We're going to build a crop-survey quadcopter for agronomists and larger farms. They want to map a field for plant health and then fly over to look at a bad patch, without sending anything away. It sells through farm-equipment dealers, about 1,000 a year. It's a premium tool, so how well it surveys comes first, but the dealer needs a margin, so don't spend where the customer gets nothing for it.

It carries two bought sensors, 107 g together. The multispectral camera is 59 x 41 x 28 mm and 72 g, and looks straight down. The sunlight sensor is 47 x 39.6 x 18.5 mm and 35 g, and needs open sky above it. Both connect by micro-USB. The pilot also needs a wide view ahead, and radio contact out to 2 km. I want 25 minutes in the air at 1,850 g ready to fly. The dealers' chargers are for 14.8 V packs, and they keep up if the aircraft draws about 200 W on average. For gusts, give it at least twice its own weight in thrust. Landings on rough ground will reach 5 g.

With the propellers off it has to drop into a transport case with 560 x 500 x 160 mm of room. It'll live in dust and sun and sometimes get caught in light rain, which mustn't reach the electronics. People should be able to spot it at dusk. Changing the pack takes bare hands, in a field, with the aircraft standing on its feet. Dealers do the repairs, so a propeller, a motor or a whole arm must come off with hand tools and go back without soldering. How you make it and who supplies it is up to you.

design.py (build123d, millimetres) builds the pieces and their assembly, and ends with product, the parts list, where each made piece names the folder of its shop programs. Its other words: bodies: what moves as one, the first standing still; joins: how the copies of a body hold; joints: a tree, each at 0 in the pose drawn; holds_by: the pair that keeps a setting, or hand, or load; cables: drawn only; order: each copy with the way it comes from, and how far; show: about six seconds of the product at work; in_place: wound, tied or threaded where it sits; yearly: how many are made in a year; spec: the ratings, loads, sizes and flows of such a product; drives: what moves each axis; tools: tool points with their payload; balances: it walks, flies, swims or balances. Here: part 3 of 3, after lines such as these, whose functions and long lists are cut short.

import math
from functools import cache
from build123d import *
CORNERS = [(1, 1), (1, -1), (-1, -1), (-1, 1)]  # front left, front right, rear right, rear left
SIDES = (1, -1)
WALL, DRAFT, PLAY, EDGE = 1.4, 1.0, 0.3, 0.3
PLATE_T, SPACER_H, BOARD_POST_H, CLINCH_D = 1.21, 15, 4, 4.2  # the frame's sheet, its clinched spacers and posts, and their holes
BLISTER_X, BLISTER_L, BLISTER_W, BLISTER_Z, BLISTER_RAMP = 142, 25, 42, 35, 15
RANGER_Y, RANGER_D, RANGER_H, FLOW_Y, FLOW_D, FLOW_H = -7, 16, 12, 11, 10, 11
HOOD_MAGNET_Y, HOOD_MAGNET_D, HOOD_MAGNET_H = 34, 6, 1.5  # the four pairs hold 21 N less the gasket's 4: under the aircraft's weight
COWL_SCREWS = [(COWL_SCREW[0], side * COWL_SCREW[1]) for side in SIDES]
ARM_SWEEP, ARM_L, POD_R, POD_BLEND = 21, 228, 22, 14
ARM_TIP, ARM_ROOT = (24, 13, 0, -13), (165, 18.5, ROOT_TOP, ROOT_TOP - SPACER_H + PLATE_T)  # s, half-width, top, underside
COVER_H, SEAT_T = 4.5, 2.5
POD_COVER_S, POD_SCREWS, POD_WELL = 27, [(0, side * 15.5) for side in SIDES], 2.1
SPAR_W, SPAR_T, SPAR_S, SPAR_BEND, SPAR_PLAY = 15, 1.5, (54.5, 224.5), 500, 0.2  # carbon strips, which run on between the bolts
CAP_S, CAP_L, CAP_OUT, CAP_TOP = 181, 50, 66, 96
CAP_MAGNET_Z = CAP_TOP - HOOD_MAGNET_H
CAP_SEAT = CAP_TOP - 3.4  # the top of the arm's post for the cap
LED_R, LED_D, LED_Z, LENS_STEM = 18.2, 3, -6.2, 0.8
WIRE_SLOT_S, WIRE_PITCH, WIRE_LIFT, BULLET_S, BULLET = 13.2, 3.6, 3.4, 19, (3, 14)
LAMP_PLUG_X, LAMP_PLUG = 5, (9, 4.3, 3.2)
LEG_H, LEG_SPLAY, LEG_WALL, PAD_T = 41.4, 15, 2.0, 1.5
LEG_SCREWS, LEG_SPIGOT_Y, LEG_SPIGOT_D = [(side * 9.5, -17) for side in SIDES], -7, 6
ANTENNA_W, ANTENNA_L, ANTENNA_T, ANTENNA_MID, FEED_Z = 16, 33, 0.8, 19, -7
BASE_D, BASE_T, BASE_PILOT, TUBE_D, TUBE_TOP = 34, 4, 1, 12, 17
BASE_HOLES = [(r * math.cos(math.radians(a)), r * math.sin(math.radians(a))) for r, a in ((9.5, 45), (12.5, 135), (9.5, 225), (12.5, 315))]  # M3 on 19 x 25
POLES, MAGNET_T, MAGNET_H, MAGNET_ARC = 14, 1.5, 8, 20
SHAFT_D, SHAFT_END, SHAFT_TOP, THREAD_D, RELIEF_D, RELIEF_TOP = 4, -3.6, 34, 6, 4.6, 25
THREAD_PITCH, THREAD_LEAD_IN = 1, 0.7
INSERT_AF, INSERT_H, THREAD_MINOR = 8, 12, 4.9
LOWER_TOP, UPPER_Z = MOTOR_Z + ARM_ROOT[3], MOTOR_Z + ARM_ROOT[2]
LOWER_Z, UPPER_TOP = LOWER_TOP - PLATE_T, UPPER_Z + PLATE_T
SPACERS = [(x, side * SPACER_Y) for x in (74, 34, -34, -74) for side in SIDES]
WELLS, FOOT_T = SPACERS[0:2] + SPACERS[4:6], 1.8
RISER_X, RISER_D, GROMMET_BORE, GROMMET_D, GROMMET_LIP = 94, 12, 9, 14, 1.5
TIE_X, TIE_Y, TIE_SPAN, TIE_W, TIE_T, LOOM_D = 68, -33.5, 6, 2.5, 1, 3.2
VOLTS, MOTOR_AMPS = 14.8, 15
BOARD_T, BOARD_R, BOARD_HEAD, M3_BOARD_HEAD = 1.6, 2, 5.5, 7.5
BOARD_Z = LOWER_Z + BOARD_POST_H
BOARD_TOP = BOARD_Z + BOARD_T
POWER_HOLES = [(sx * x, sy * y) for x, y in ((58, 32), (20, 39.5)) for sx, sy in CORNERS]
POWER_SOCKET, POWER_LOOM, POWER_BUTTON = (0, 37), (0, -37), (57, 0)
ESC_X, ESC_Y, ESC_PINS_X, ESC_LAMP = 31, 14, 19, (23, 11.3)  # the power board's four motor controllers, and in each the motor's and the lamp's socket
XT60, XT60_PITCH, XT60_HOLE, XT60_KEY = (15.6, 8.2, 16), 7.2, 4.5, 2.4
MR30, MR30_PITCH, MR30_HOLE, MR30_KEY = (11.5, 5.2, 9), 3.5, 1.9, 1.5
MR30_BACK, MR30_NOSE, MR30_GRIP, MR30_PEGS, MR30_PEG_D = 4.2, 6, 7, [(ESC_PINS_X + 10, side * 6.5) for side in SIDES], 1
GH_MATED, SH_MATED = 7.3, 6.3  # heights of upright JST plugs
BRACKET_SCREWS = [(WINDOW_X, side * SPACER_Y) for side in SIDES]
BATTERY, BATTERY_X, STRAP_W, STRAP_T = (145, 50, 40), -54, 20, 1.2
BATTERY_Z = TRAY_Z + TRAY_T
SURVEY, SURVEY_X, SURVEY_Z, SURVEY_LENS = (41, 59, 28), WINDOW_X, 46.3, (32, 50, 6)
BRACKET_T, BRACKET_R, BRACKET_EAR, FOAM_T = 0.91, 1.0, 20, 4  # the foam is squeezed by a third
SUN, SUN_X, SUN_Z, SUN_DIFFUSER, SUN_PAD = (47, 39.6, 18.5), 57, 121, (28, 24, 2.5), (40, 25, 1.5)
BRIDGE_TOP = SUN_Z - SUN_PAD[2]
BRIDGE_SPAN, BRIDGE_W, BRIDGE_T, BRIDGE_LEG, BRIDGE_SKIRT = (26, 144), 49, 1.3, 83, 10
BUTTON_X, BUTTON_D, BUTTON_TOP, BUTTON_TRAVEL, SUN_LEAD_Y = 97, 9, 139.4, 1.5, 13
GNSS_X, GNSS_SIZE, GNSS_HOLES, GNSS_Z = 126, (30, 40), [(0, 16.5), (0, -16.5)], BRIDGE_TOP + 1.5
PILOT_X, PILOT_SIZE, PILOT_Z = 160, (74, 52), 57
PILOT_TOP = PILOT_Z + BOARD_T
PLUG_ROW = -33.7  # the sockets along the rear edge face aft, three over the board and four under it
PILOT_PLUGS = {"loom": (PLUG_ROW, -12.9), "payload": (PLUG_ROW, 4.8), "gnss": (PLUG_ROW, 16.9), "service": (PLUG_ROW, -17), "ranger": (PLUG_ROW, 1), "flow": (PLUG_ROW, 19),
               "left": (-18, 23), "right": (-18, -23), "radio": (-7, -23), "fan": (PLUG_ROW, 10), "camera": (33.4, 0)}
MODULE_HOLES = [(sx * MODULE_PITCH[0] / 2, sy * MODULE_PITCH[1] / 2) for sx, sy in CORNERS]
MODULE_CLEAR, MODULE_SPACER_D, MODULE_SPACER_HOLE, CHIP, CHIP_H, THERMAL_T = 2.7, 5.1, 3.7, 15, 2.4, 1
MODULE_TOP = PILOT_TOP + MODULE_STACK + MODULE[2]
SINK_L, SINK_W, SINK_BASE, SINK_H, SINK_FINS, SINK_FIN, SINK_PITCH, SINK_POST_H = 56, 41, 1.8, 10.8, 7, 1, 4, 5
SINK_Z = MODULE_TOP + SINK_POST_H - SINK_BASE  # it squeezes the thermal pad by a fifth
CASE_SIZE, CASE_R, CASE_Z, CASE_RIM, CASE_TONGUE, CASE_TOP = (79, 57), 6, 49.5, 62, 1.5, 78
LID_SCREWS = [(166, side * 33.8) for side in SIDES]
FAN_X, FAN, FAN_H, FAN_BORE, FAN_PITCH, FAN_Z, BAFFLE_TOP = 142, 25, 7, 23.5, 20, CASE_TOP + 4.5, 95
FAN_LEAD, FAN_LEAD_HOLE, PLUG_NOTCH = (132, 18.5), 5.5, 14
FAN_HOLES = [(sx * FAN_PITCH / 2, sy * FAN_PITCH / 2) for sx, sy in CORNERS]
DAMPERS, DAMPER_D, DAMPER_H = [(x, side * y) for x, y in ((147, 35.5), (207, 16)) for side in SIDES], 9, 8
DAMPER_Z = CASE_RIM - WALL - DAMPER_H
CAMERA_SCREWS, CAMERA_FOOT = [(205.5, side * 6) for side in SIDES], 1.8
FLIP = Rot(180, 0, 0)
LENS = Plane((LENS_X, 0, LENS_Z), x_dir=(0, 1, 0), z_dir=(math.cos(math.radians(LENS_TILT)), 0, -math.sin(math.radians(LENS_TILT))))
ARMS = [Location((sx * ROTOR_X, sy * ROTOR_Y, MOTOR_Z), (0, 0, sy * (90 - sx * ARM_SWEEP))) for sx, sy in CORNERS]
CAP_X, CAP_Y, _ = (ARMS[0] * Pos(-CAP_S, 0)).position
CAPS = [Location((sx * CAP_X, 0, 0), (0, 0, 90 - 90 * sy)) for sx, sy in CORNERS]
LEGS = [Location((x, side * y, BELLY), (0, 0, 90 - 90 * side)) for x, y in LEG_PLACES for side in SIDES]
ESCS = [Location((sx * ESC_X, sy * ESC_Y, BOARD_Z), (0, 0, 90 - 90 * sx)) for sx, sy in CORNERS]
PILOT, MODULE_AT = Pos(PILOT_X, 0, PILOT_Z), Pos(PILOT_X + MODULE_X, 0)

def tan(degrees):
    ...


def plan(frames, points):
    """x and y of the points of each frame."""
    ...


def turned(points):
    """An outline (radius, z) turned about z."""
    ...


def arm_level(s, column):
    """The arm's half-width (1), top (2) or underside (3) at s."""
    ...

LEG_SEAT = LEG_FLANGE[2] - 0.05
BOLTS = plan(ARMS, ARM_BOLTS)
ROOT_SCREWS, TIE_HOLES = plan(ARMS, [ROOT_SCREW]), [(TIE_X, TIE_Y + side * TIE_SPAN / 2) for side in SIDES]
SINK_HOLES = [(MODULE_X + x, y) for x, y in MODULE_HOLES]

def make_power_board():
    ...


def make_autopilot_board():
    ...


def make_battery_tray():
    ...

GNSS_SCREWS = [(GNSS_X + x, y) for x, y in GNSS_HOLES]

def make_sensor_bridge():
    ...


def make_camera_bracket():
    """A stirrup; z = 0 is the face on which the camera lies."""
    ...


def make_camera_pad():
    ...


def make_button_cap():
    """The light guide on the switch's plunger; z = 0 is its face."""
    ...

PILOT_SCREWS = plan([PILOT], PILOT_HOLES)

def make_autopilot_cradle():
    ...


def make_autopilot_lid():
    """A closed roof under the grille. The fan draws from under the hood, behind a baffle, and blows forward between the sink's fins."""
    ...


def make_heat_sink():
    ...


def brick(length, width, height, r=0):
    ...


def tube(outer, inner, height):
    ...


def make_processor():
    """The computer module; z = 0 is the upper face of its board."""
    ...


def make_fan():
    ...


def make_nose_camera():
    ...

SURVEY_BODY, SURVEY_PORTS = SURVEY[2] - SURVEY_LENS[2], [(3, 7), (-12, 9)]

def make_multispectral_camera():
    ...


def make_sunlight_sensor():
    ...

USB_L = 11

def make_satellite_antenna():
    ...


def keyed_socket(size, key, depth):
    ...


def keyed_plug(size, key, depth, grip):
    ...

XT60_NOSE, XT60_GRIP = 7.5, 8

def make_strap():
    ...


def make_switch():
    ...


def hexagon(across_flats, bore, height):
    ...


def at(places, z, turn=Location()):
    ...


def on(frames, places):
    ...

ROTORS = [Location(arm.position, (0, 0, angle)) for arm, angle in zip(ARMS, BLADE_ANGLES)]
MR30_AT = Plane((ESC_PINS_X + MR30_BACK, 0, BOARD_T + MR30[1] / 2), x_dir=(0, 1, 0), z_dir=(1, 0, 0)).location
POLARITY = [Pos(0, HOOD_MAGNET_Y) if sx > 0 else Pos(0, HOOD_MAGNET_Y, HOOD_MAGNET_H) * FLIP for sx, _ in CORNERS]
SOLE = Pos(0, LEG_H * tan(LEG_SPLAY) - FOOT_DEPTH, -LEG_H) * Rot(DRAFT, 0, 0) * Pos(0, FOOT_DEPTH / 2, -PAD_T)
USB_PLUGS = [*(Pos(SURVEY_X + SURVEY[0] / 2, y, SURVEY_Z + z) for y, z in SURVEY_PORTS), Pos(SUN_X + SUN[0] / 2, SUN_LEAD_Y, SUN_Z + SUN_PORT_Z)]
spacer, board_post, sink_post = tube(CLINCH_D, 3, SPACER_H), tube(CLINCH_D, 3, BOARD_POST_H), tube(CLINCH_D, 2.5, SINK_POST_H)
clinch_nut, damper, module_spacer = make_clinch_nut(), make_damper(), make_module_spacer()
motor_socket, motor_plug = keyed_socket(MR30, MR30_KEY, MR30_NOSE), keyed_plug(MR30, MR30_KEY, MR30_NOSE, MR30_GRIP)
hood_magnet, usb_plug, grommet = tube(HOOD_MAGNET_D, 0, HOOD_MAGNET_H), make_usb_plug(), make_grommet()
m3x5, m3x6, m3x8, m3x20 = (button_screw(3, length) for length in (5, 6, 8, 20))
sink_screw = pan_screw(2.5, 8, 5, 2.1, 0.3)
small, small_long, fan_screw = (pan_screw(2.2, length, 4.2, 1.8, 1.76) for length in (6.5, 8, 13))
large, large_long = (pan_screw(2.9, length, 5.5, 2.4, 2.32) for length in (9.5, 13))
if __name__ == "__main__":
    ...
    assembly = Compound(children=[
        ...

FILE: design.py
        *[place * spacer for place in at(SPACERS, LOWER_Z)],  # Spacer
        *[place * board_post for place in at(POWER_HOLES, LOWER_Z)],  # Board post
        Pos(Z=BOARD_Z) * make_power_board(),  # Power board-1
        *[place * motor_socket for place in on(ESCS, [MR30_AT])],  # Motor socket
        *[place * motor_plug for place in on(ESCS, [MR30_AT * Pos(Z=MR30[2])])],  # Motor plug
        Pos(*POWER_SOCKET, BOARD_TOP) * keyed_socket(XT60, XT60_KEY, XT60_NOSE),  # Battery socket-1
        Pos(*POWER_SOCKET, BOARD_TOP + XT60[2]) * keyed_plug(XT60, XT60_KEY, XT60_NOSE, XT60_GRIP),  # Battery plug-1
        Location() * make_battery_tray(),  # Battery tray-1
        Pos(BATTERY_X, 0, BATTERY_Z) * brick(*BATTERY, 3),  # Battery-1
        Pos(BATTERY_X, 0) * make_strap(),  # Battery strap-1
        Pos(SURVEY_X, 0, SURVEY_Z) * make_camera_bracket(),  # Camera bracket-1
        Pos(SURVEY_X, 0, SURVEY_Z) * make_multispectral_camera(),  # Multispectral camera-1
        Pos(SURVEY_X, 0, SURVEY_Z + SURVEY_BODY) * make_camera_pad(),  # Camera pad-1
        Location() * make_sensor_bridge(),  # Sensor bridge-1
        Pos(SUN_X, 0, BRIDGE_TOP) * brick(*SUN_PAD),  # Sensor pad-1
        Pos(SUN_X, 0, SUN_Z) * make_sunlight_sensor(),  # Sunlight sensor-1
        Pos(GNSS_X, 0, GNSS_Z) * make_satellite_antenna(),  # Satellite antenna-1
        *[place * usb_plug for place in USB_PLUGS],  # USB plug
        Pos(BUTTON_X, 0, BRIDGE_TOP) * make_switch(),  # Switch-1
        Pos(BUTTON_X, 0, BRIDGE_TOP) * hexagon(10, 7, 1.8),  # Switch nut-1
        Pos(BUTTON_X, 0, BRIDGE_TOP) * tube(4, 0, 8),  # Switch plunger-1
        Pos(BUTTON_X, 0, BUTTON_TOP) * make_button_cap(),  # Button cap-1
        Location() * make_autopilot_cradle(),  # Autopilot cradle-1
        Location() * make_autopilot_lid(),  # Autopilot lid-1
        PILOT * make_autopilot_board(),  # Autopilot board-1
        *[place * module_spacer for place in on([MODULE_AT], at(MODULE_HOLES, PILOT_TOP))],  # Module spacer
        MODULE_AT * Pos(Z=MODULE_TOP) * make_processor(),  # Processor-1
        MODULE_AT * Pos(Z=MODULE_TOP + CHIP_H) * brick(CHIP, CHIP, THERMAL_T),  # Thermal pad-1
        MODULE_AT * Pos(Z=SINK_Z) * make_heat_sink(),  # Heat sink-1
        *[place * sink_post for place in on([MODULE_AT], at(MODULE_HOLES, SINK_Z + SINK_BASE, FLIP))],  # Sink post
        Pos(FAN_X, 0, FAN_Z) * make_fan(),  # Fan-1
        Location() * make_nose_camera(),  # Nose camera-1
        Pos(BLISTER_X, RANGER_Y, CASE_Z - RANGER_H) * tube(RANGER_D, 0, RANGER_H),  # Ultrasonic ranger-1
        Pos(BLISTER_X, FLOW_Y, CASE_Z - FLOW_H) * turned([(0, 0), (3.5, 0), (3.5, 5), (FLOW_D / 2, 5), (FLOW_D / 2, FLOW_H), (0, FLOW_H)]),  # Flow camera-1
        *[place * damper for place in at(DAMPERS, DAMPER_Z)],  # Damper
        *[cap * Pos(Z=CAP_TOP) * pole * hood_magnet for cap, pole in zip(CAPS, POLARITY)],  # Hood magnet
        *[cap * Pos(Z=CAP_MAGNET_Z) * pole * hood_magnet for cap, pole in zip(CAPS, POLARITY)],  # Cap magnet
        *[place * m3x6 for place in on(ARMS, at(BASE_HOLES, -SEAT_T, FLIP))],  # Motor screw
        *[place * small_long for place in on(ARMS, at(POD_SCREWS, ARM_TIP[3] + POD_WELL, FLIP))],  # Cover screw
        *[place * m3x20 for place in at(BOLTS, UPPER_TOP)],  # Arm bolt
        *[place * clinch_nut for place in at(BOLTS, LOWER_Z, FLIP)],  # Arm nut
        *[place * large_long for place in at(ROOT_SCREWS, LOWER_Z, FLIP)],  # Root screw
        *[place * m3x8 for place in at(SPACERS, UPPER_TOP + FOOT_T)],  # Deck screw
        *[place * m3x8 for place in at(WELLS, LOWER_Z - FOOT_T, FLIP)],  # Hull screw
        *[place * m3x5 for place in at(POWER_HOLES, BOARD_TOP)],  # Board screw
        *[place * clinch_nut for place in at(BRACKET_SCREWS, LOWER_TOP)],  # Bracket nut
        *[place * m3x5 for place in at(BRACKET_SCREWS, LOWER_Z - BRACKET_T, FLIP)],  # Bracket screw
        *[place * small for place in at(GNSS_SCREWS, GNSS_Z + BOARD_T)],  # Antenna screw
        *[place * small for place in at(PILOT_SCREWS, PILOT_TOP)],  # Autopilot screw
        *[place * small for place in at(CAMERA_SCREWS, CASE_RIM + CAMERA_FOOT)],  # Camera screw
        *[place * sink_screw for place in at(plan([PILOT], SINK_HOLES), PILOT_Z, FLIP)],  # Sink screw
        *[place * small for place in at(LID_SCREWS, CASE_RIM + WALL)],  # Lid screw
        *[place * fan_screw for place in on([Pos(FAN_X, 0)], at(FAN_HOLES[::2], FAN_Z + FAN_H))],  # Fan screw
        *[place * large_long for place in on(LEGS, at(LEG_SCREWS, -LEG_SEAT, FLIP))],  # Leg screw
        *[place * small for place in on(CAPS, [Pos(0, CAP_Y, CAP_SEAT + WALL)])],  # Cap screw
        *[place * large for place in at(COWL_SCREWS, UPPER_Z, FLIP)],  # Cowl screw
    ])


# ================================================================ The product
UP, DOWN, FORE = [0, 0, 1], [0, 0, -1], [1, 0, 0]
GREY, BLACK, CARBON, GUNMETAL = "#84878d plastic", "#141416 plastic", "#4c4c4b plastic", "#47484b paint"
AXES = ["front left rotor", "front right rotor", "rear right rotor", "rear left rotor"]
SHAFTS = ["Left-hand shaft-1", "Right-hand shaft-1", "Left-hand shaft-2", "Right-hand shaft-2"]
PROPELLERS = ["Clockwise propeller-1", "Anticlockwise propeller-1", "Clockwise propeller-2", "Anticlockwise propeller-2"]
INSERTS = ["Left-hand insert-1", "Right-hand insert-1", "Left-hand insert-2", "Right-hand insert-2"]
LEG_NAMES = ["Antenna leg-1", "Antenna leg-2", "Leg-1", "Leg-2"]
FOUR = range(4)


def copies(name, count=1, lot=0):
    """The names of count copies; lot says which set of so many."""
    return [f"{name}-{lot * count + k + 1}" for k in range(count)]


def one(name, index=0):
    return f"{name}-{index + 1}"


def made(name, material, finish, **more):
    return {name: {"folder": name.lower().replace(" ", "_").replace("-", "_"), "material": material, "finish": finish, **more}}


def bought(name, unit, **more):
    return {name: {"bought": unit, **more}}


def thread(male, d, pitch, start, end, place=(0, 0)):
    return {"male": male, "d": d, "pitch": pitch, "from": [*place, start], "to": [*place, end]}


def step(names, way=UP, travel=40):
    return {"put": names if isinstance(names, list) else [names], "from": list(way), "travel": travel}


def first(name):
    return {"put": [name]}


def motor(k):
    """A motor, built aside: the stator, the rotor, which is then balanced to 0.4 g mm with putty in the bell, and the one slid into the other."""
    sideways = ROTORS[k].x_axis.direction
    stator = [first(one("Motor base", k)), step([one("Stator core", k), one("Stator winding", k)]),
              *(step([one("Bearing outer ring", 2 * k + n), one("Bearing inner ring", 2 * k + n)], way, 15) for n, way in enumerate((DOWN, UP)))]
    rotor = [first(one("Bell", k)), step(SHAFTS[k], DOWN), step(one("Magnet ring", k), DOWN, 20), step(copies("Rotor magnet", POLES, k), DOWN, 25)]
    return [*stator, {"group": f"rotor {k + 1}", "steps": rotor}, step(f"@rotor {k + 1}"), step(one("Shim", k), DOWN, 10), step(one("E-clip", k), -sideways, 25)]


def arm_group(k):
    """An arm, built aside on its back. Each spar is bonded in its seat with epoxy, under a clamp; wires and plugs are laid in the open channel, and only then is the cover bonded."""
    cover = {"group": f"cover {k + 1}", "steps": [first(one("Arm cover", k)), step(one("Lower spar", k), UP, 20)]}
    return {"group": f"arm {k + 1}", "steps": [
        first(one("Arm", k)), step(one("Upper spar", k), DOWN, 20), step(one("Lamp lens", k)), step(one("Lamp", k), DOWN, 20),
        {"group": f"motor {k + 1}", "steps": motor(k)}, step(f"@motor {k + 1}"), step(copies("Motor screw", 4, k), DOWN, 20),
        step([*copies("Phase plug", 3, k), one("Lamp plug", k)], DOWN, 20), cover, step(f"@cover {k + 1}", DOWN, 20),
        step(one("Pod cover", k), DOWN, 20), step(copies("Cover screw", 2, k), DOWN, 15)]}


def lead(d, finish, *corners, bend=3.1):
    """A cable along straight runs from corner to corner, with each bend rounded."""
    points = [Vector(*corner) for corner in corners]
    ways = [(b - a).normalized() for a, b in zip(points, points[1:])]
    through = [(points[0], ways[0])]
    for corner, before, after in zip(points[1:], ways, ways[1:]):
        half = math.radians(before.get_angle(after) / 2)
        reach, inward = bend * d * math.tan(half), (after - before).normalized()
        through += [(corner - before * reach, before), (corner + inward * bend * d * (1 / math.cos(half) - 1), (before + after).normalized()), (corner + after * reach, after)]
    through.append((points[-1], ways[-1]))
    return {"d": d, "finish": finish, "through": [["frame", [round(v, 2) for v in point], [round(v, 3) for v in way]] for point, way in through]}


def spot(frame, x, y, z):
    return tuple((frame * Pos(x, y, z)).position)

def rotor_leads(k):
    """From a controller's two sockets through the arm to the motor and the lamp."""
    (sx, sy), arm, esc, hand = CORNERS[k], ARMS[k], ESCS[k], CORNERS[k][0] * CORNERS[k][1]
    leads = []

    def in_arm(s, t):
        return spot(arm, -s, hand * t, arm_level(s, 3) + WIRE_LIFT)

    for n, root in enumerate((-1.2, 1.2, 3.4)):
        end, s, t = spot(esc * MR30_AT, hand * (n - 1) * MR30_PITCH, 0, MR30[2] + MR30_GRIP), WIRE_SLOT_S, (n - 1) * WIRE_PITCH
        leads.append(lead(1.7, "black rubber", spot(arm, -s, hand * t, BASE_T + 0.5), in_arm(s, t), in_arm(BULLET_S, t)))
        leads.append(lead(1.7, "black rubber", in_arm(BULLET_S + BULLET[1], t), in_arm(ARM_ROOT[0], t), in_arm(190, root), in_arm(ARM_L + 8 - 2.2 * n, root), (sx * 76, *end[1:]), end))
    x, y, top = spot(esc, ESC_LAMP[0], hand * ESC_LAMP[1], BOARD_T + SH_MATED)
    leads.append(lead(1.1, "red rubber", spot(arm, LED_R - LED_D / 2, 0, LED_Z - 3.4), in_arm(-LAMP_PLUG_X - LAMP_PLUG[0] / 2, 0)))
    leads.append(lead(1.1, "red rubber", in_arm(LAMP_PLUG[0] / 2 - LAMP_PLUG_X, 0), in_arm(2, 0), in_arm(9, -6.5), in_arm(ARM_TIP[0], -6.5), in_arm(ARM_ROOT[0], -6.5),
                      in_arm(190, -3.4), in_arm(ARM_L + 7.5, -3.4), (sx * 84, sy * 7.5, 82.5), (sx * 75, sy * 8, 84), (x, y, top + 4.2), (x, y, top)))
    return leads


def socket(name, rise):
    """A point over an upright socket of the autopilot board."""
    return spot(PILOT, *PILOT_PLUGS[name], BOARD_T + rise)


def tail(name, x=PILOT_X + PLUG_ROW - 6.3, under=False):
    """A point in line with a plug at the autopilot's rear edge: where its lead leaves it, or further aft."""
    return (x, PILOT_PLUGS[name][1], PILOT_Z - 1.5 if under else PILOT_TOP + 2.1)


def antenna_lead(k, name):
    leg, feed, side = LEGS[k], -FEED_Z * tan(LEG_SPLAY) - ANTENNA_T, SIDES[k]
    return lead(1.13, "grey rubber", spot(leg, 0, feed, FEED_Z), spot(leg, 0, LEG_SPIGOT_Y, FEED_Z), spot(leg, 0, LEG_SPIGOT_Y, 21), (117, side * 36, 64), (117, side * 22.5, 64),
                (131, side * 22.5, 63.8), socket(name, 2.3))


def sensor_lead(name, y):
    """Out of the cradle along its floor, and round into a socket that stays within reach."""
    z = CASE_Z + 3.8
    return lead(1.2, "red rubber", (BLISTER_X, y, CASE_Z), (BLISTER_X, y, z), (116, y, z), tail(name, 116, True), tail(name, under=True))


PLUG_TOP, USB_END = BOARD_TOP + XT60[2] + XT60_GRIP, [tuple((plug * Pos(USB_L, 0)).position) for plug in USB_PLUGS]
LOOM_Z, RIBBON_X = LOWER_Z - LOOM_D / 2, PILOT_X + PILOT_PLUGS["camera"][0]
# Rails: pack 14.8 V, 20 A (60 A in bursts), by 2.5 mm2 and the XT60 pair to the power board, which makes 12 V, 50 mA for the gate drivers, 3.3 V, 0.2 A for its four controllers,
# and two rails of 5 V, each by its own converter and fuse, which the loom takes to the autopilot. Flight, 5 A: computer module 3 W, 3.3 V for the flight controller and the board's
# sensors, a second 3.3 V, limited to 1.5 A, for nose camera, ranger, flow camera and satellite antenna, 0.8 W, and the fan, 0.4 W, limited to 1 A by a resistor and fused.
# Payload, 3 A: camera and sunlight sensor, 6 W (13 W peak). A short in any of these leads takes down only its own branch, and the aircraft flies on.
# Each motor: its own controller on the power board, behind a fuse of 20 A, by an MR30 plug and three wires of 0.75 mm2 with plugs under the pod cover. A shunt in each bridge
# holds the winding to 15 A; four at that limit take 49 A from the pack with all else (55 A near empty). There is no brake and no encoder: the controllers read the back voltage.
# Each lamp: its controller, by a two-core lead with a plug in the pod. Commands, currents and the pack's voltage pass over the loom's two-wire bus.
# The button is a momentary contact on a latch on the power board, so a broken or chattering lead changes nothing. A short press has the autopilot stop the motors, close the
# cameras' files and release the latch; held for 2 s it releases the latch by itself, which takes the gate and logic supply from all four drives.
# Nose camera: ribbon, two CSI lanes. Multispectral camera: USB from the computer module; sunlight sensor: USB from that camera. Ranger, flow camera, satellite antenna, fan:
# a lead each to the autopilot. Radio: the module's, by a coaxial lead to a switch on the board and two more to the legs.
# A lead of several cores is drawn as one, and ends where its JST or coaxial plug begins
CABLES = [
    *(cable for k in FOUR for cable in rotor_leads(k)),
    *(lead(3.2, f"{colour} rubber", (x, POWER_SOCKET[1], PLUG_TOP), (x, POWER_SOCKET[1], z), (back, POWER_SOCKET[1], z), (back, BATTERY[1] / 2, z))
      for colour, x, z, back in (("red", XT60_PITCH / 2, 118, -26), ("black", -XT60_PITCH / 2, 113, -26))),
    # loom, payload lead and satellite lead have loops: they are plugged with the hull 90 under its place
    lead(LOOM_D, "black rubber", (*POWER_LOOM, BOARD_Z - GH_MATED), (*POWER_LOOM, 56), (24, TIE_Y, 56), (40, TIE_Y, 66), (TIE_X - 6, TIE_Y, LOOM_Z - 1), (TIE_X - 2, TIE_Y, LOOM_Z), (TIE_X + 6, TIE_Y, LOOM_Z), (88, TIE_Y, 64.5),
         (107.5, TIE_Y, 64.5), (107.5, 22, 64.5), (87, 22, 64.5), tail("loom", 87), tail("loom")),
    lead(2.8, "black rubber", USB_END[0], (110, USB_END[0][1], 52), (110, -28, 48), (92, -28, 48), (92, PILOT_PLUGS["payload"][1] + 7, 47.5), (101, PILOT_PLUGS["payload"][1] + 4, 59),
         tail("payload", 112), tail("payload")),
    lead(2, "grey rubber", (GNSS_X + 8, 0, GNSS_Z), (GNSS_X + 8, 0, 108), (GNSS_X + 8, 17, 105), (114, 17, 100), (114, -16, 97), (RISER_X + 1.5, -16, 95), (RISER_X + 1.5, -1.8, 95),
         (RISER_X + 1.5, -1.8, 59.5), (RISER_X + 1.5, 33, 56), (110, 33, 56), tail("gnss", 110), tail("gnss")),
    lead(2.8, "black rubber", USB_END[1], (RISER_X - 1.5, *USB_END[1][1:]), (RISER_X - 1.5, 1.8, 66), (RISER_X - 1.5, 1.8, 92), (BUTTON_X + 5, SUN_LEAD_Y, 107), (BUTTON_X + 5, *USB_END[2][1:]), USB_END[2]),
    # with a loop that lets the bridge be lifted
    lead(1.8, "red rubber", (BUTTON_X, 0, BRIDGE_TOP - 18), (BUTTON_X, -1.5, 96), (80, 0, 96), (72, 0, 112), (40, 0, 112), (40, 0, 96), (*POWER_BUTTON, 96), (*POWER_BUTTON, BOARD_TOP + GH_MATED)),
    lead(0.3, "#b87333 plastic", spot(LENS.location, 0, -3, -30), (204, 0, 72), (RIBBON_X, 0, 72), socket("camera", 4)),
    # the fan's lead is threaded through the lid before that goes on, and hangs out at the rear, where it is plugged
    lead(1.2, "red rubber", (FAN_X - 7, FAN / 2, FAN_Z + 3.5), (*FAN_LEAD, FAN_Z + 3.5), (*FAN_LEAD, CASE_RIM + 1.9), (114, PILOT_PLUGS["fan"][1], CASE_RIM + 1.9),
         tail("fan", 114, True), tail("fan", under=True)),
    lead(1.13, "grey rubber", (PILOT_X - 12, -14, MODULE_TOP + 1.5), (PILOT_X + 3, -14, MODULE_TOP + 1.5), (PILOT_X + 3, PILOT_PLUGS["radio"][1], MODULE_TOP + 1), socket("radio", 2.3)),
    sensor_lead("ranger", RANGER_Y), sensor_lead("flow", FLOW_Y), antenna_lead(0, "left"), antenna_lead(1, "right"),
]
STATOR = "wound stator 3607 for an outer-rotor motor, 12 slots, 700 rpm/V with 14 poles, 14.8 V 15 A"
SWITCH, PLUG, LOCKED = "momentary push switch 7 mm, lit, 24 V 0.5 A", "XT60 connector pair 30 A, 60 A peak", "with locking patch"
MOTOR_PLUG = "MR30 connector pair, three poles, 15 A, 30 A peak"
HARD = {"material": "stainless steel 420", "finish": "stainless steel"}  # clinched hardware must be harder than its sheet
# the threads of the left-hand shafts and inserts are left-handed, so that drag tightens the clockwise propellers; both hands are listed alike
PROP_THREAD = [thread(False, THREAD_D, THREAD_PITCH, 0, INSERT_H)]
SHAFT_THREAD = [thread(True, THREAD_D, THREAD_PITCH, RELIEF_TOP, SHAFT_TOP)]
SPIN = 4320

product = {
    "name": "Crop-survey quadcopter",
    "yearly": 1000,
    "pieces": {name: piece for entry in (
        *(made(name, "ASA", GREY) for name in ("Hull", "Hood", "Cowl", "Arm cap")),
        *(made(name, "PC-ABS", BLACK) for name in ("Vent panel", "Lens bezel", "Battery tray", "Sensor bridge", "Autopilot cradle", "Autopilot lid")),
        *(made(name, "PPS-GF40", CARBON) for name in ("Arm", "Arm cover")),
        *(made(name, "PA6-GF30", CARBON) for name in ("Pod cover", "Clockwise propeller", "Anticlockwise propeller")),
        *(made(name, "PA6", GREY) for name in ("Leg", "Antenna leg")),
        made("Lower plate", "aluminium 5052-H32", "black anodised"),
        made("Upper plate", "aluminium 7075-T6", "black anodised"),
        *(made(name, "FR4", "green plastic") for name in ("Power board", "Autopilot board")),
        *(made(name, "stainless steel 420", "stainless steel", threads=SHAFT_THREAD) for name in ("Left-hand shaft", "Right-hand shaft")),
        made("Motor base", "aluminium 6061-T6", "black anodised"),
        made("Bell", "aluminium 7075-T6", "dark grey anodised"),
        made("Magnet ring", "structural steel S355", GUNMETAL),
        made("Heat sink", "aluminium 6063-T6", "black anodised"),
        made("Camera bracket", "aluminium 5052-H32", "aluminium"),
        *(made(name, "foam", "black foam") for name in ("Camera pad", "Window gasket", "Button gasket")),
        made("Foot pad", "rubber EPDM", "black rubber"),
        made("Button cap", "PC", "clear"),
        made("Lamp lens", "PC", "#e8301e plastic"),
        *(bought(name, f"pultruded carbon-fibre strip {SPAR_W} x {SPAR_T} x {SPAR_S[1] - SPAR_S[0]:.0f}, 135 GPa", material="carbon fibre", finish=BLACK, grams=5.9) for name in ("Upper spar", "Lower spar")),
        bought("Stator core", STATOR, material="electrical steel", finish="steel", grams=28),
        bought("Stator winding", STATOR, material="copper", finish="copper", grams=13),
        bought("Rotor magnet", f"arc magnet N45SH 7 x {MAGNET_H} x {MAGNET_T}", material="neodymium", finish="nickel", grams=0.6),
        bought("Bearing outer ring", "BEARING 684"),
        bought("Bearing inner ring", "BEARING 684"),
        bought("Shim", "brass shim washer 4 x 5.6 x 0.5", material="brass", finish="brass", grams=0.05),
        bought("E-clip", "DIN6799 3.2"),
        bought("Left-hand insert", "brass mould-in insert M6 x 12, hexagon, left-hand", material="brass", finish="brass", grams=3.2, threads=PROP_THREAD),
        bought("Right-hand insert", "brass mould-in insert M6 x 12, hexagon", material="brass", finish="brass", grams=3.2, threads=PROP_THREAD),
        bought("Lamp", "LED 3 red, with resistor for 12 to 18 V, 20 mA", finish="#e8301e plastic"),
        bought("Phase plug", "bullet plug and socket 2 mm, sleeved, 20 A", material="brass", finish="black plastic", grams=0.5),
        bought("Lamp plug", "wire-to-wire plug and socket, two poles, keyed, 1.25 pitch, 1 A", material="PA6", finish="white plastic", grams=0.1),
        bought("Motor socket", MOTOR_PLUG, material="PA6", finish="yellow plastic", grams=1.2),
        bought("Motor plug", MOTOR_PLUG, material="PA6", finish="yellow plastic", grams=1.2),
        bought("Cable tie", "cable tie 2.5 x 100", material="PA6", finish="black plastic", grams=0.2, flexible=True),
        bought("Antenna", "self-adhesive printed antenna 2.4 and 5 GHz, 33 x 16", material="FR4", finish="white plastic", grams=1),
        bought("Battery", "lithium polymer battery pack 4S 14.8 V 6700 mAh, 20 A, 60 A peak, with protection board and thermistor", finish="#25272b plastic", grams=530),
        bought("Battery strap", "hook-and-loop strap 20 x 250", material="fabric", finish="black fabric", grams=4, flexible=True),
        bought("Battery socket", PLUG, material="PA6", finish="yellow plastic", grams=3.5),
        bought("Battery plug", PLUG, material="PA6", finish="yellow plastic", grams=3.5),
        bought("Multispectral camera", "multispectral camera, four bands and colour, with lens guard, 5 V 5 W", finish=BLACK, grams=72),
        bought("Sunlight sensor", "four-band sunlight sensor 5 V 1 W", finish="white plastic", grams=35),
        bought("Sensor pad", "self-adhesive hook-and-loop pad 40 x 25 x 1.5", material="fabric", finish="black fabric", grams=0.6),
        bought("USB plug", "micro-USB plug, moulded on its lead", material="PVC", finish=BLACK, grams=1.5),
        bought("Satellite antenna", "GPS and GLONASS receiver module with 25 mm patch, 3.3 V 0.1 W", finish="#c9b49a plastic", grams=13),
        bought("Nose camera", "fisheye camera module 14 MP, two CSI lanes, 3.3 V 0.5 W", finish="#08080a plastic", grams=16),
        bought("Ultrasonic ranger", "ultrasonic ranging sensor 16 mm, 3.3 V", finish="aluminium", grams=2.5),
        bought("Flow camera", "optical-flow camera module that reports its speed over I2C, 3.3 V 0.1 W", finish=BLACK, grams=1),
        bought("Processor", "processor module Raspberry Pi CM4102032, 32 GB, radio 2.4 and 5 GHz, 5 V 3 W", finish="green plastic", grams=12),
        bought("Module spacer", "solder-on spacer 5.1 x 1.5, bore 2.7", material="mild steel", finish="tin", grams=0.2),
        bought("Fan", "fan 25 x 25 x 7, 5 V 0.4 W", material="PBT-GF30", finish=BLACK, grams=5),
        bought("Thermal pad", "thermal pad 15 x 15 x 1, one face self-adhesive", material="silicone", finish="#7fa3c4 rubber", grams=0.5),
        bought("Switch", SWITCH, finish=BLACK, grams=2.5, threads=[thread(True, 7, 0.75, -BRIDGE_T, 3)]),
        bought("Switch plunger", SWITCH, finish="white plastic", grams=0.2),
        bought("Switch nut", "panel nut M7 x 0.75", material="brass", finish="nickel", grams=0.7, threads=[thread(False, 7, 0.75, 0, 1.8)]),
        # 107 g rest on the four: all six modes lie under 38 Hz, and the rotors hover at 72
        bought("Damper", "silicone ball damper 9 x 8, push-in, for holes of 5, 0.5 N/mm", material="silicone", finish="#3d6fb4 rubber", grams=0.4),
        bought("Grommet", "split rubber grommet, hole 12, bore 9", material="rubber", finish="black rubber", grams=0.3),
        *(bought(name, f"MAGNET {HOOD_MAGNET_D}x{HOOD_MAGNET_H}") for name in ("Hood magnet", "Cap magnet")),
        bought("Spacer", f"STANDOFF M3x{SPACER_H}", **HARD),
        bought("Board post", f"STANDOFF M3x{BOARD_POST_H}", **HARD),
        bought("Sink post", f"STANDOFF M2.5x{SINK_POST_H}"),
        *(bought(name, "CLINCH M3", **HARD) for name in ("Arm nut", "Bracket nut")),
        *(bought(name, f"ISO7380 M3x5 {LOCKED}") for name in ("Board screw", "Bracket screw")),
        bought("Motor screw", f"ISO7380 M3x6 {LOCKED}"),
        *(bought(name, f"ISO7380 M3x8 {LOCKED}") for name in ("Deck screw", "Hull screw")),
        bought("Arm bolt", f"ISO7380 M3x20 {LOCKED}"),
        bought("Sink screw", f"ISO7045 M2.5x8 {LOCKED}"),
        *(bought(name, "TAPPING 2.2x6.5") for name in ("Antenna screw", "Autopilot screw", "Camera screw", "Cap screw", "Lid screw")),
        bought("Cover screw", "TAPPING 2.2x8"),
        bought("Fan screw", "TAPPING 2.2x13"),
        bought("Cowl screw", "TAPPING 2.9x9.5"),
        *(bought(name, "TAPPING 2.9x13") for name in ("Leg screw", "Root screw")),
    ) for name, piece in entry.items()},
    "bodies": {
        "frame": ["Lower plate-1"],
        **{AXES[k]: [one("Bell", k), one("Magnet ring", k), SHAFTS[k], one("Shim", k), one("E-clip", k), PROPELLERS[k], INSERTS[k],
                     *copies("Bearing inner ring", 2, k), *copies("Rotor magnet", POLES, k)] for k in FOUR},
        "button": ["Switch plunger-1", "Button cap-1"],
    },
    "joins": [
        *(join for k in FOUR for join in (
            [one("Stator core", k), one("Motor base", k), "glue"], [one("Magnet ring", k), one("Bell", k), "press"], [SHAFTS[k], one("Bell", k), "press"],
            [PROPELLERS[k], INSERTS[k], "overmould"], [one("Foot pad", k), LEG_NAMES[k], "glue"],
            *([one(name, k), one("Arm", k), "glue"] for name in ("Arm cover", "Upper spar", "Lamp lens", "Lamp")), [one("Lower spar", k), one("Arm cover", k), "glue"],
            [one("Motor socket", k), "Power board-1", "solder"], [one("Module spacer", k), "Autopilot board-1", "solder"], [one("Sink post", k), "Heat sink-1", "press"],
            [one("Hood magnet", k), "Hood-1", "glue"], [one("Cap magnet", k), one("Arm cap", k), "glue"], [one("Hood magnet", k), one("Cap magnet", k), "magnet"],
            *([name, one("Motor base", k), "glue"] for name in copies("Bearing outer ring", 2, k)),
            *([name, one("Magnet ring", k), "glue"] for name in copies("Rotor magnet", POLES, k)))),
        *([name, "Lower plate-1", "press"] for name in (*copies("Spacer", 8), *copies("Board post", 8), *copies("Arm nut", 16), *copies("Bracket nut", 2))),
        *([one("Antenna", k), LEG_NAMES[k], "glue"] for k in range(2)),
        ["Window gasket-1", "Hood-1", "glue"], ["Button gasket-1", "Hood-1", "glue"],
        ["Lens bezel-1", "Nose camera-1", "glue"], ["Button cap-1", "Switch plunger-1", "glue"],
        ["Sensor pad-1", "Sensor bridge-1", "glue"], ["Sensor pad-1", "Sunlight sensor-1", "glue"],  # two halves that part by hand, drawn as one
        ["Ultrasonic ranger-1", "Autopilot cradle-1", "glue"], ["Flow camera-1", "Autopilot cradle-1", "glue"],
        ["Camera pad-1", "Multispectral camera-1", "glue"], ["Thermal pad-1", "Heat sink-1", "glue"],
        ["Battery socket-1", "Power board-1", "solder"],  # its plug hangs on the pack's leads and is pulled by hand
        # the USB plugs are held by their sockets' springs, and are pulled by hand
        ["USB plug-1", "Multispectral camera-1", "press"], ["USB plug-2", "Multispectral camera-1", "press"], ["USB plug-3", "Sunlight sensor-1", "press"],
        ["Battery strap-1", "Battery tray-1", "tie"], ["Battery strap-1", "Battery-1", "tie"],  # its ends lap by 60 and part by hand; drawn as a ring
        ["Cable tie-1", "Lower plate-1", "tie"],
    ],
    "joints": [
        *({"name": AXES[k], "type": "hinge", "on": "frame", "moves": AXES[k], "at": list(ARMS[k].position), "axis": UP} for k in FOUR),
        {"name": "button", "type": "slide", "on": "frame", "moves": "button", "at": [BUTTON_X, 0, BUTTON_TOP], "axis": DOWN, "range": [0, BUTTON_TRAVEL], "holds_by": ["Switch-1", "Switch plunger-1"]},
    ],
    # 0.0136 N m an ampere, at 10 and 15 A; 10,360 rpm without load. Hover asks 0.08 N m of each; the peak gives 12.5 N of thrust, 2.4 times its share of the weight
    "drives": [{"joint": AXES[k], "by": [one("Stator core", k), one("Magnet ring", k)], "rated": 0.136, "peak": 0.204, "speed": 62160, "brake": False} for k in FOUR],
    "tools": [{"on": "Camera bracket-1", "at": [SURVEY_X, 0, SURVEY_Z - SURVEY_LENS[2]], "payload_kg": 0.107}],
    "balances": True,
    "cables": CABLES,
    "order": [  # each lead is plugged as its ends come together; the propellers are screwed on
        first("Lower plate-1"), step([*copies("Spacer", 8), *copies("Board post", 8)], DOWN, 20), step(copies("Arm nut", 16), DOWN, 15), step(copies("Bracket nut", 2)), step("Grommet-1", travel=10),
        {"group": "power", "steps": [first("Power board-1"), step("Battery socket-1"), step(copies("Motor socket", 4))]},
        step("@power"), step(copies("Board screw", 8)),
        *(entry for k in FOUR for entry in (arm_group(k), step(f"@arm {k + 1}"), step(one("Root screw", k), DOWN, 20),
                                            {"put": [one("Motor plug", k)], "path": [[CORNERS[k][0] * (MR30_NOSE + 1), 0, 0], [0, 0, 30]]})),
        step("Upper plate-1"), step("Grommet-2", travel=10), step(copies("Arm bolt", 16)), {"put": ["Cable tie-1"], "in_place": "tied"},
        {"group": "payload", "steps": [first("Camera bracket-1"), step("Multispectral camera-1"), step("Camera pad-1"), step(copies("USB plug", 2), FORE, 15)]},
        step("@payload", DOWN), step(copies("Bracket screw", 2), DOWN, 15),
        step(copies("Arm cap", 4)), step(copies("Cap screw", 4)), step(copies("Cap magnet", 4)),
        step("Vent panel-1"), step("Cowl-1", travel=50), step(copies("Cowl screw", 2), DOWN, 20),
        {"group": "bridge", "steps": [first("Sensor bridge-1"), step(["Switch-1", "Switch plunger-1"], DOWN), step("Switch nut-1"), step("Button cap-1"),
                                      step("Sensor pad-1"), {"group": "sunlight", "steps": [first("Sunlight sensor-1"), step("USB plug-3", FORE, 15)]}, step("@sunlight"),
                                      step("Satellite antenna-1"), step(copies("Antenna screw", 2))]},
        step("@bridge", travel=60), step("Battery tray-1"), step(copies("Deck screw", 8), travel=60),
        {"group": "hull", "steps": [
            first("Hull-1"), step(copies("Damper", 4), travel=50),
            {"group": "autopilot", "steps": [
                first("Autopilot cradle-1"), step(["Ultrasonic ranger-1", "Flow camera-1"], DOWN, 20), step("Nose camera-1"), step(copies("Camera screw", 2)),
                {"group": "main board", "steps": [
                    first("Autopilot board-1"), step(copies("Module spacer", 4)), step("Processor-1"),
                    {"group": "sink", "steps": [first("Heat sink-1"), step(copies("Sink post", 4)), step("Thermal pad-1", DOWN, 15)]}, step("@sink"), step(copies("Sink screw", 4), DOWN, 15)]},
                step("@main board"), step(copies("Autopilot screw", 4))]},  # the ribbon is locked from above, ahead of its socket
            step("@autopilot", travel=60),
            step(LEG_NAMES, DOWN, 20), step(copies("Leg screw", 8), DOWN, 50), step(copies("Foot pad", 4), DOWN, 10),
            # each antenna's lead goes up through its leg and is pressed on its socket while the autopilot is still open
            *(step(one("Antenna", k), [0, SIDES[k], 0], 20) for k in range(2)),
            {"group": "lid", "steps": [first("Autopilot lid-1"), step("Fan-1"), step(copies("Fan screw", 2))]}, step("@lid"), step(copies("Lid screw", 2))]},
        step("@hull", DOWN, 70), step(copies("Hull screw", 4), DOWN), step("Lens bezel-1", LENS.z_dir, 15),
        # each propeller is balanced to 0.5 g mm, by sanding the underside of its heavier blade
        *(entry for k in FOUR for entry in ({"group": f"propeller {k + 1}", "steps": [first(INSERTS[k]), step(PROPELLERS[k])]}, step(f"@propeller {k + 1}"))),
        step("Battery-1", travel=60), {"put": ["Battery strap-1"], "in_place": "threaded"}, step("Battery plug-1"),
        {"group": "hood", "steps": [first("Hood-1"), step(copies("Hood magnet", 4), DOWN, 15), step(["Window gasket-1", "Button gasket-1"], DOWN, 50)]}, step("@hood", travel=60),
    ],
    "show": [
        {"move": {"button": BUTTON_TRAVEL}, "seconds": 0.4}, {"move": {"button": 0}, "seconds": 0.3}, {"light": True, "seconds": 0.3},
        *({"move": {AXES[k]: turn * (1 if k % 2 else -1) for k in FOUR}, "seconds": seconds, "steady": True} for turn, seconds in ((SPIN / 12, 1), (SPIN / 3, 1.5), (SPIN, 2.5))),
    ],
    "spec": {"grams": 1850, "size": [None, None, 141], "volts": VOLTS, "watts": 200, "run_hours": 0.42,
             # a rotor's thrust at peak current, and a landing at 5 g on four feet
             "loads": [{"on": "Arm-1", "newtons": 12.5, "way": UP, "at": list(ARMS[0].position)},
                       {"on": "Leg-1", "newtons": 25, "way": UP, "at": list((LEGS[2] * SOLE * Pos(Z=PAD_T)).position)}]},
}
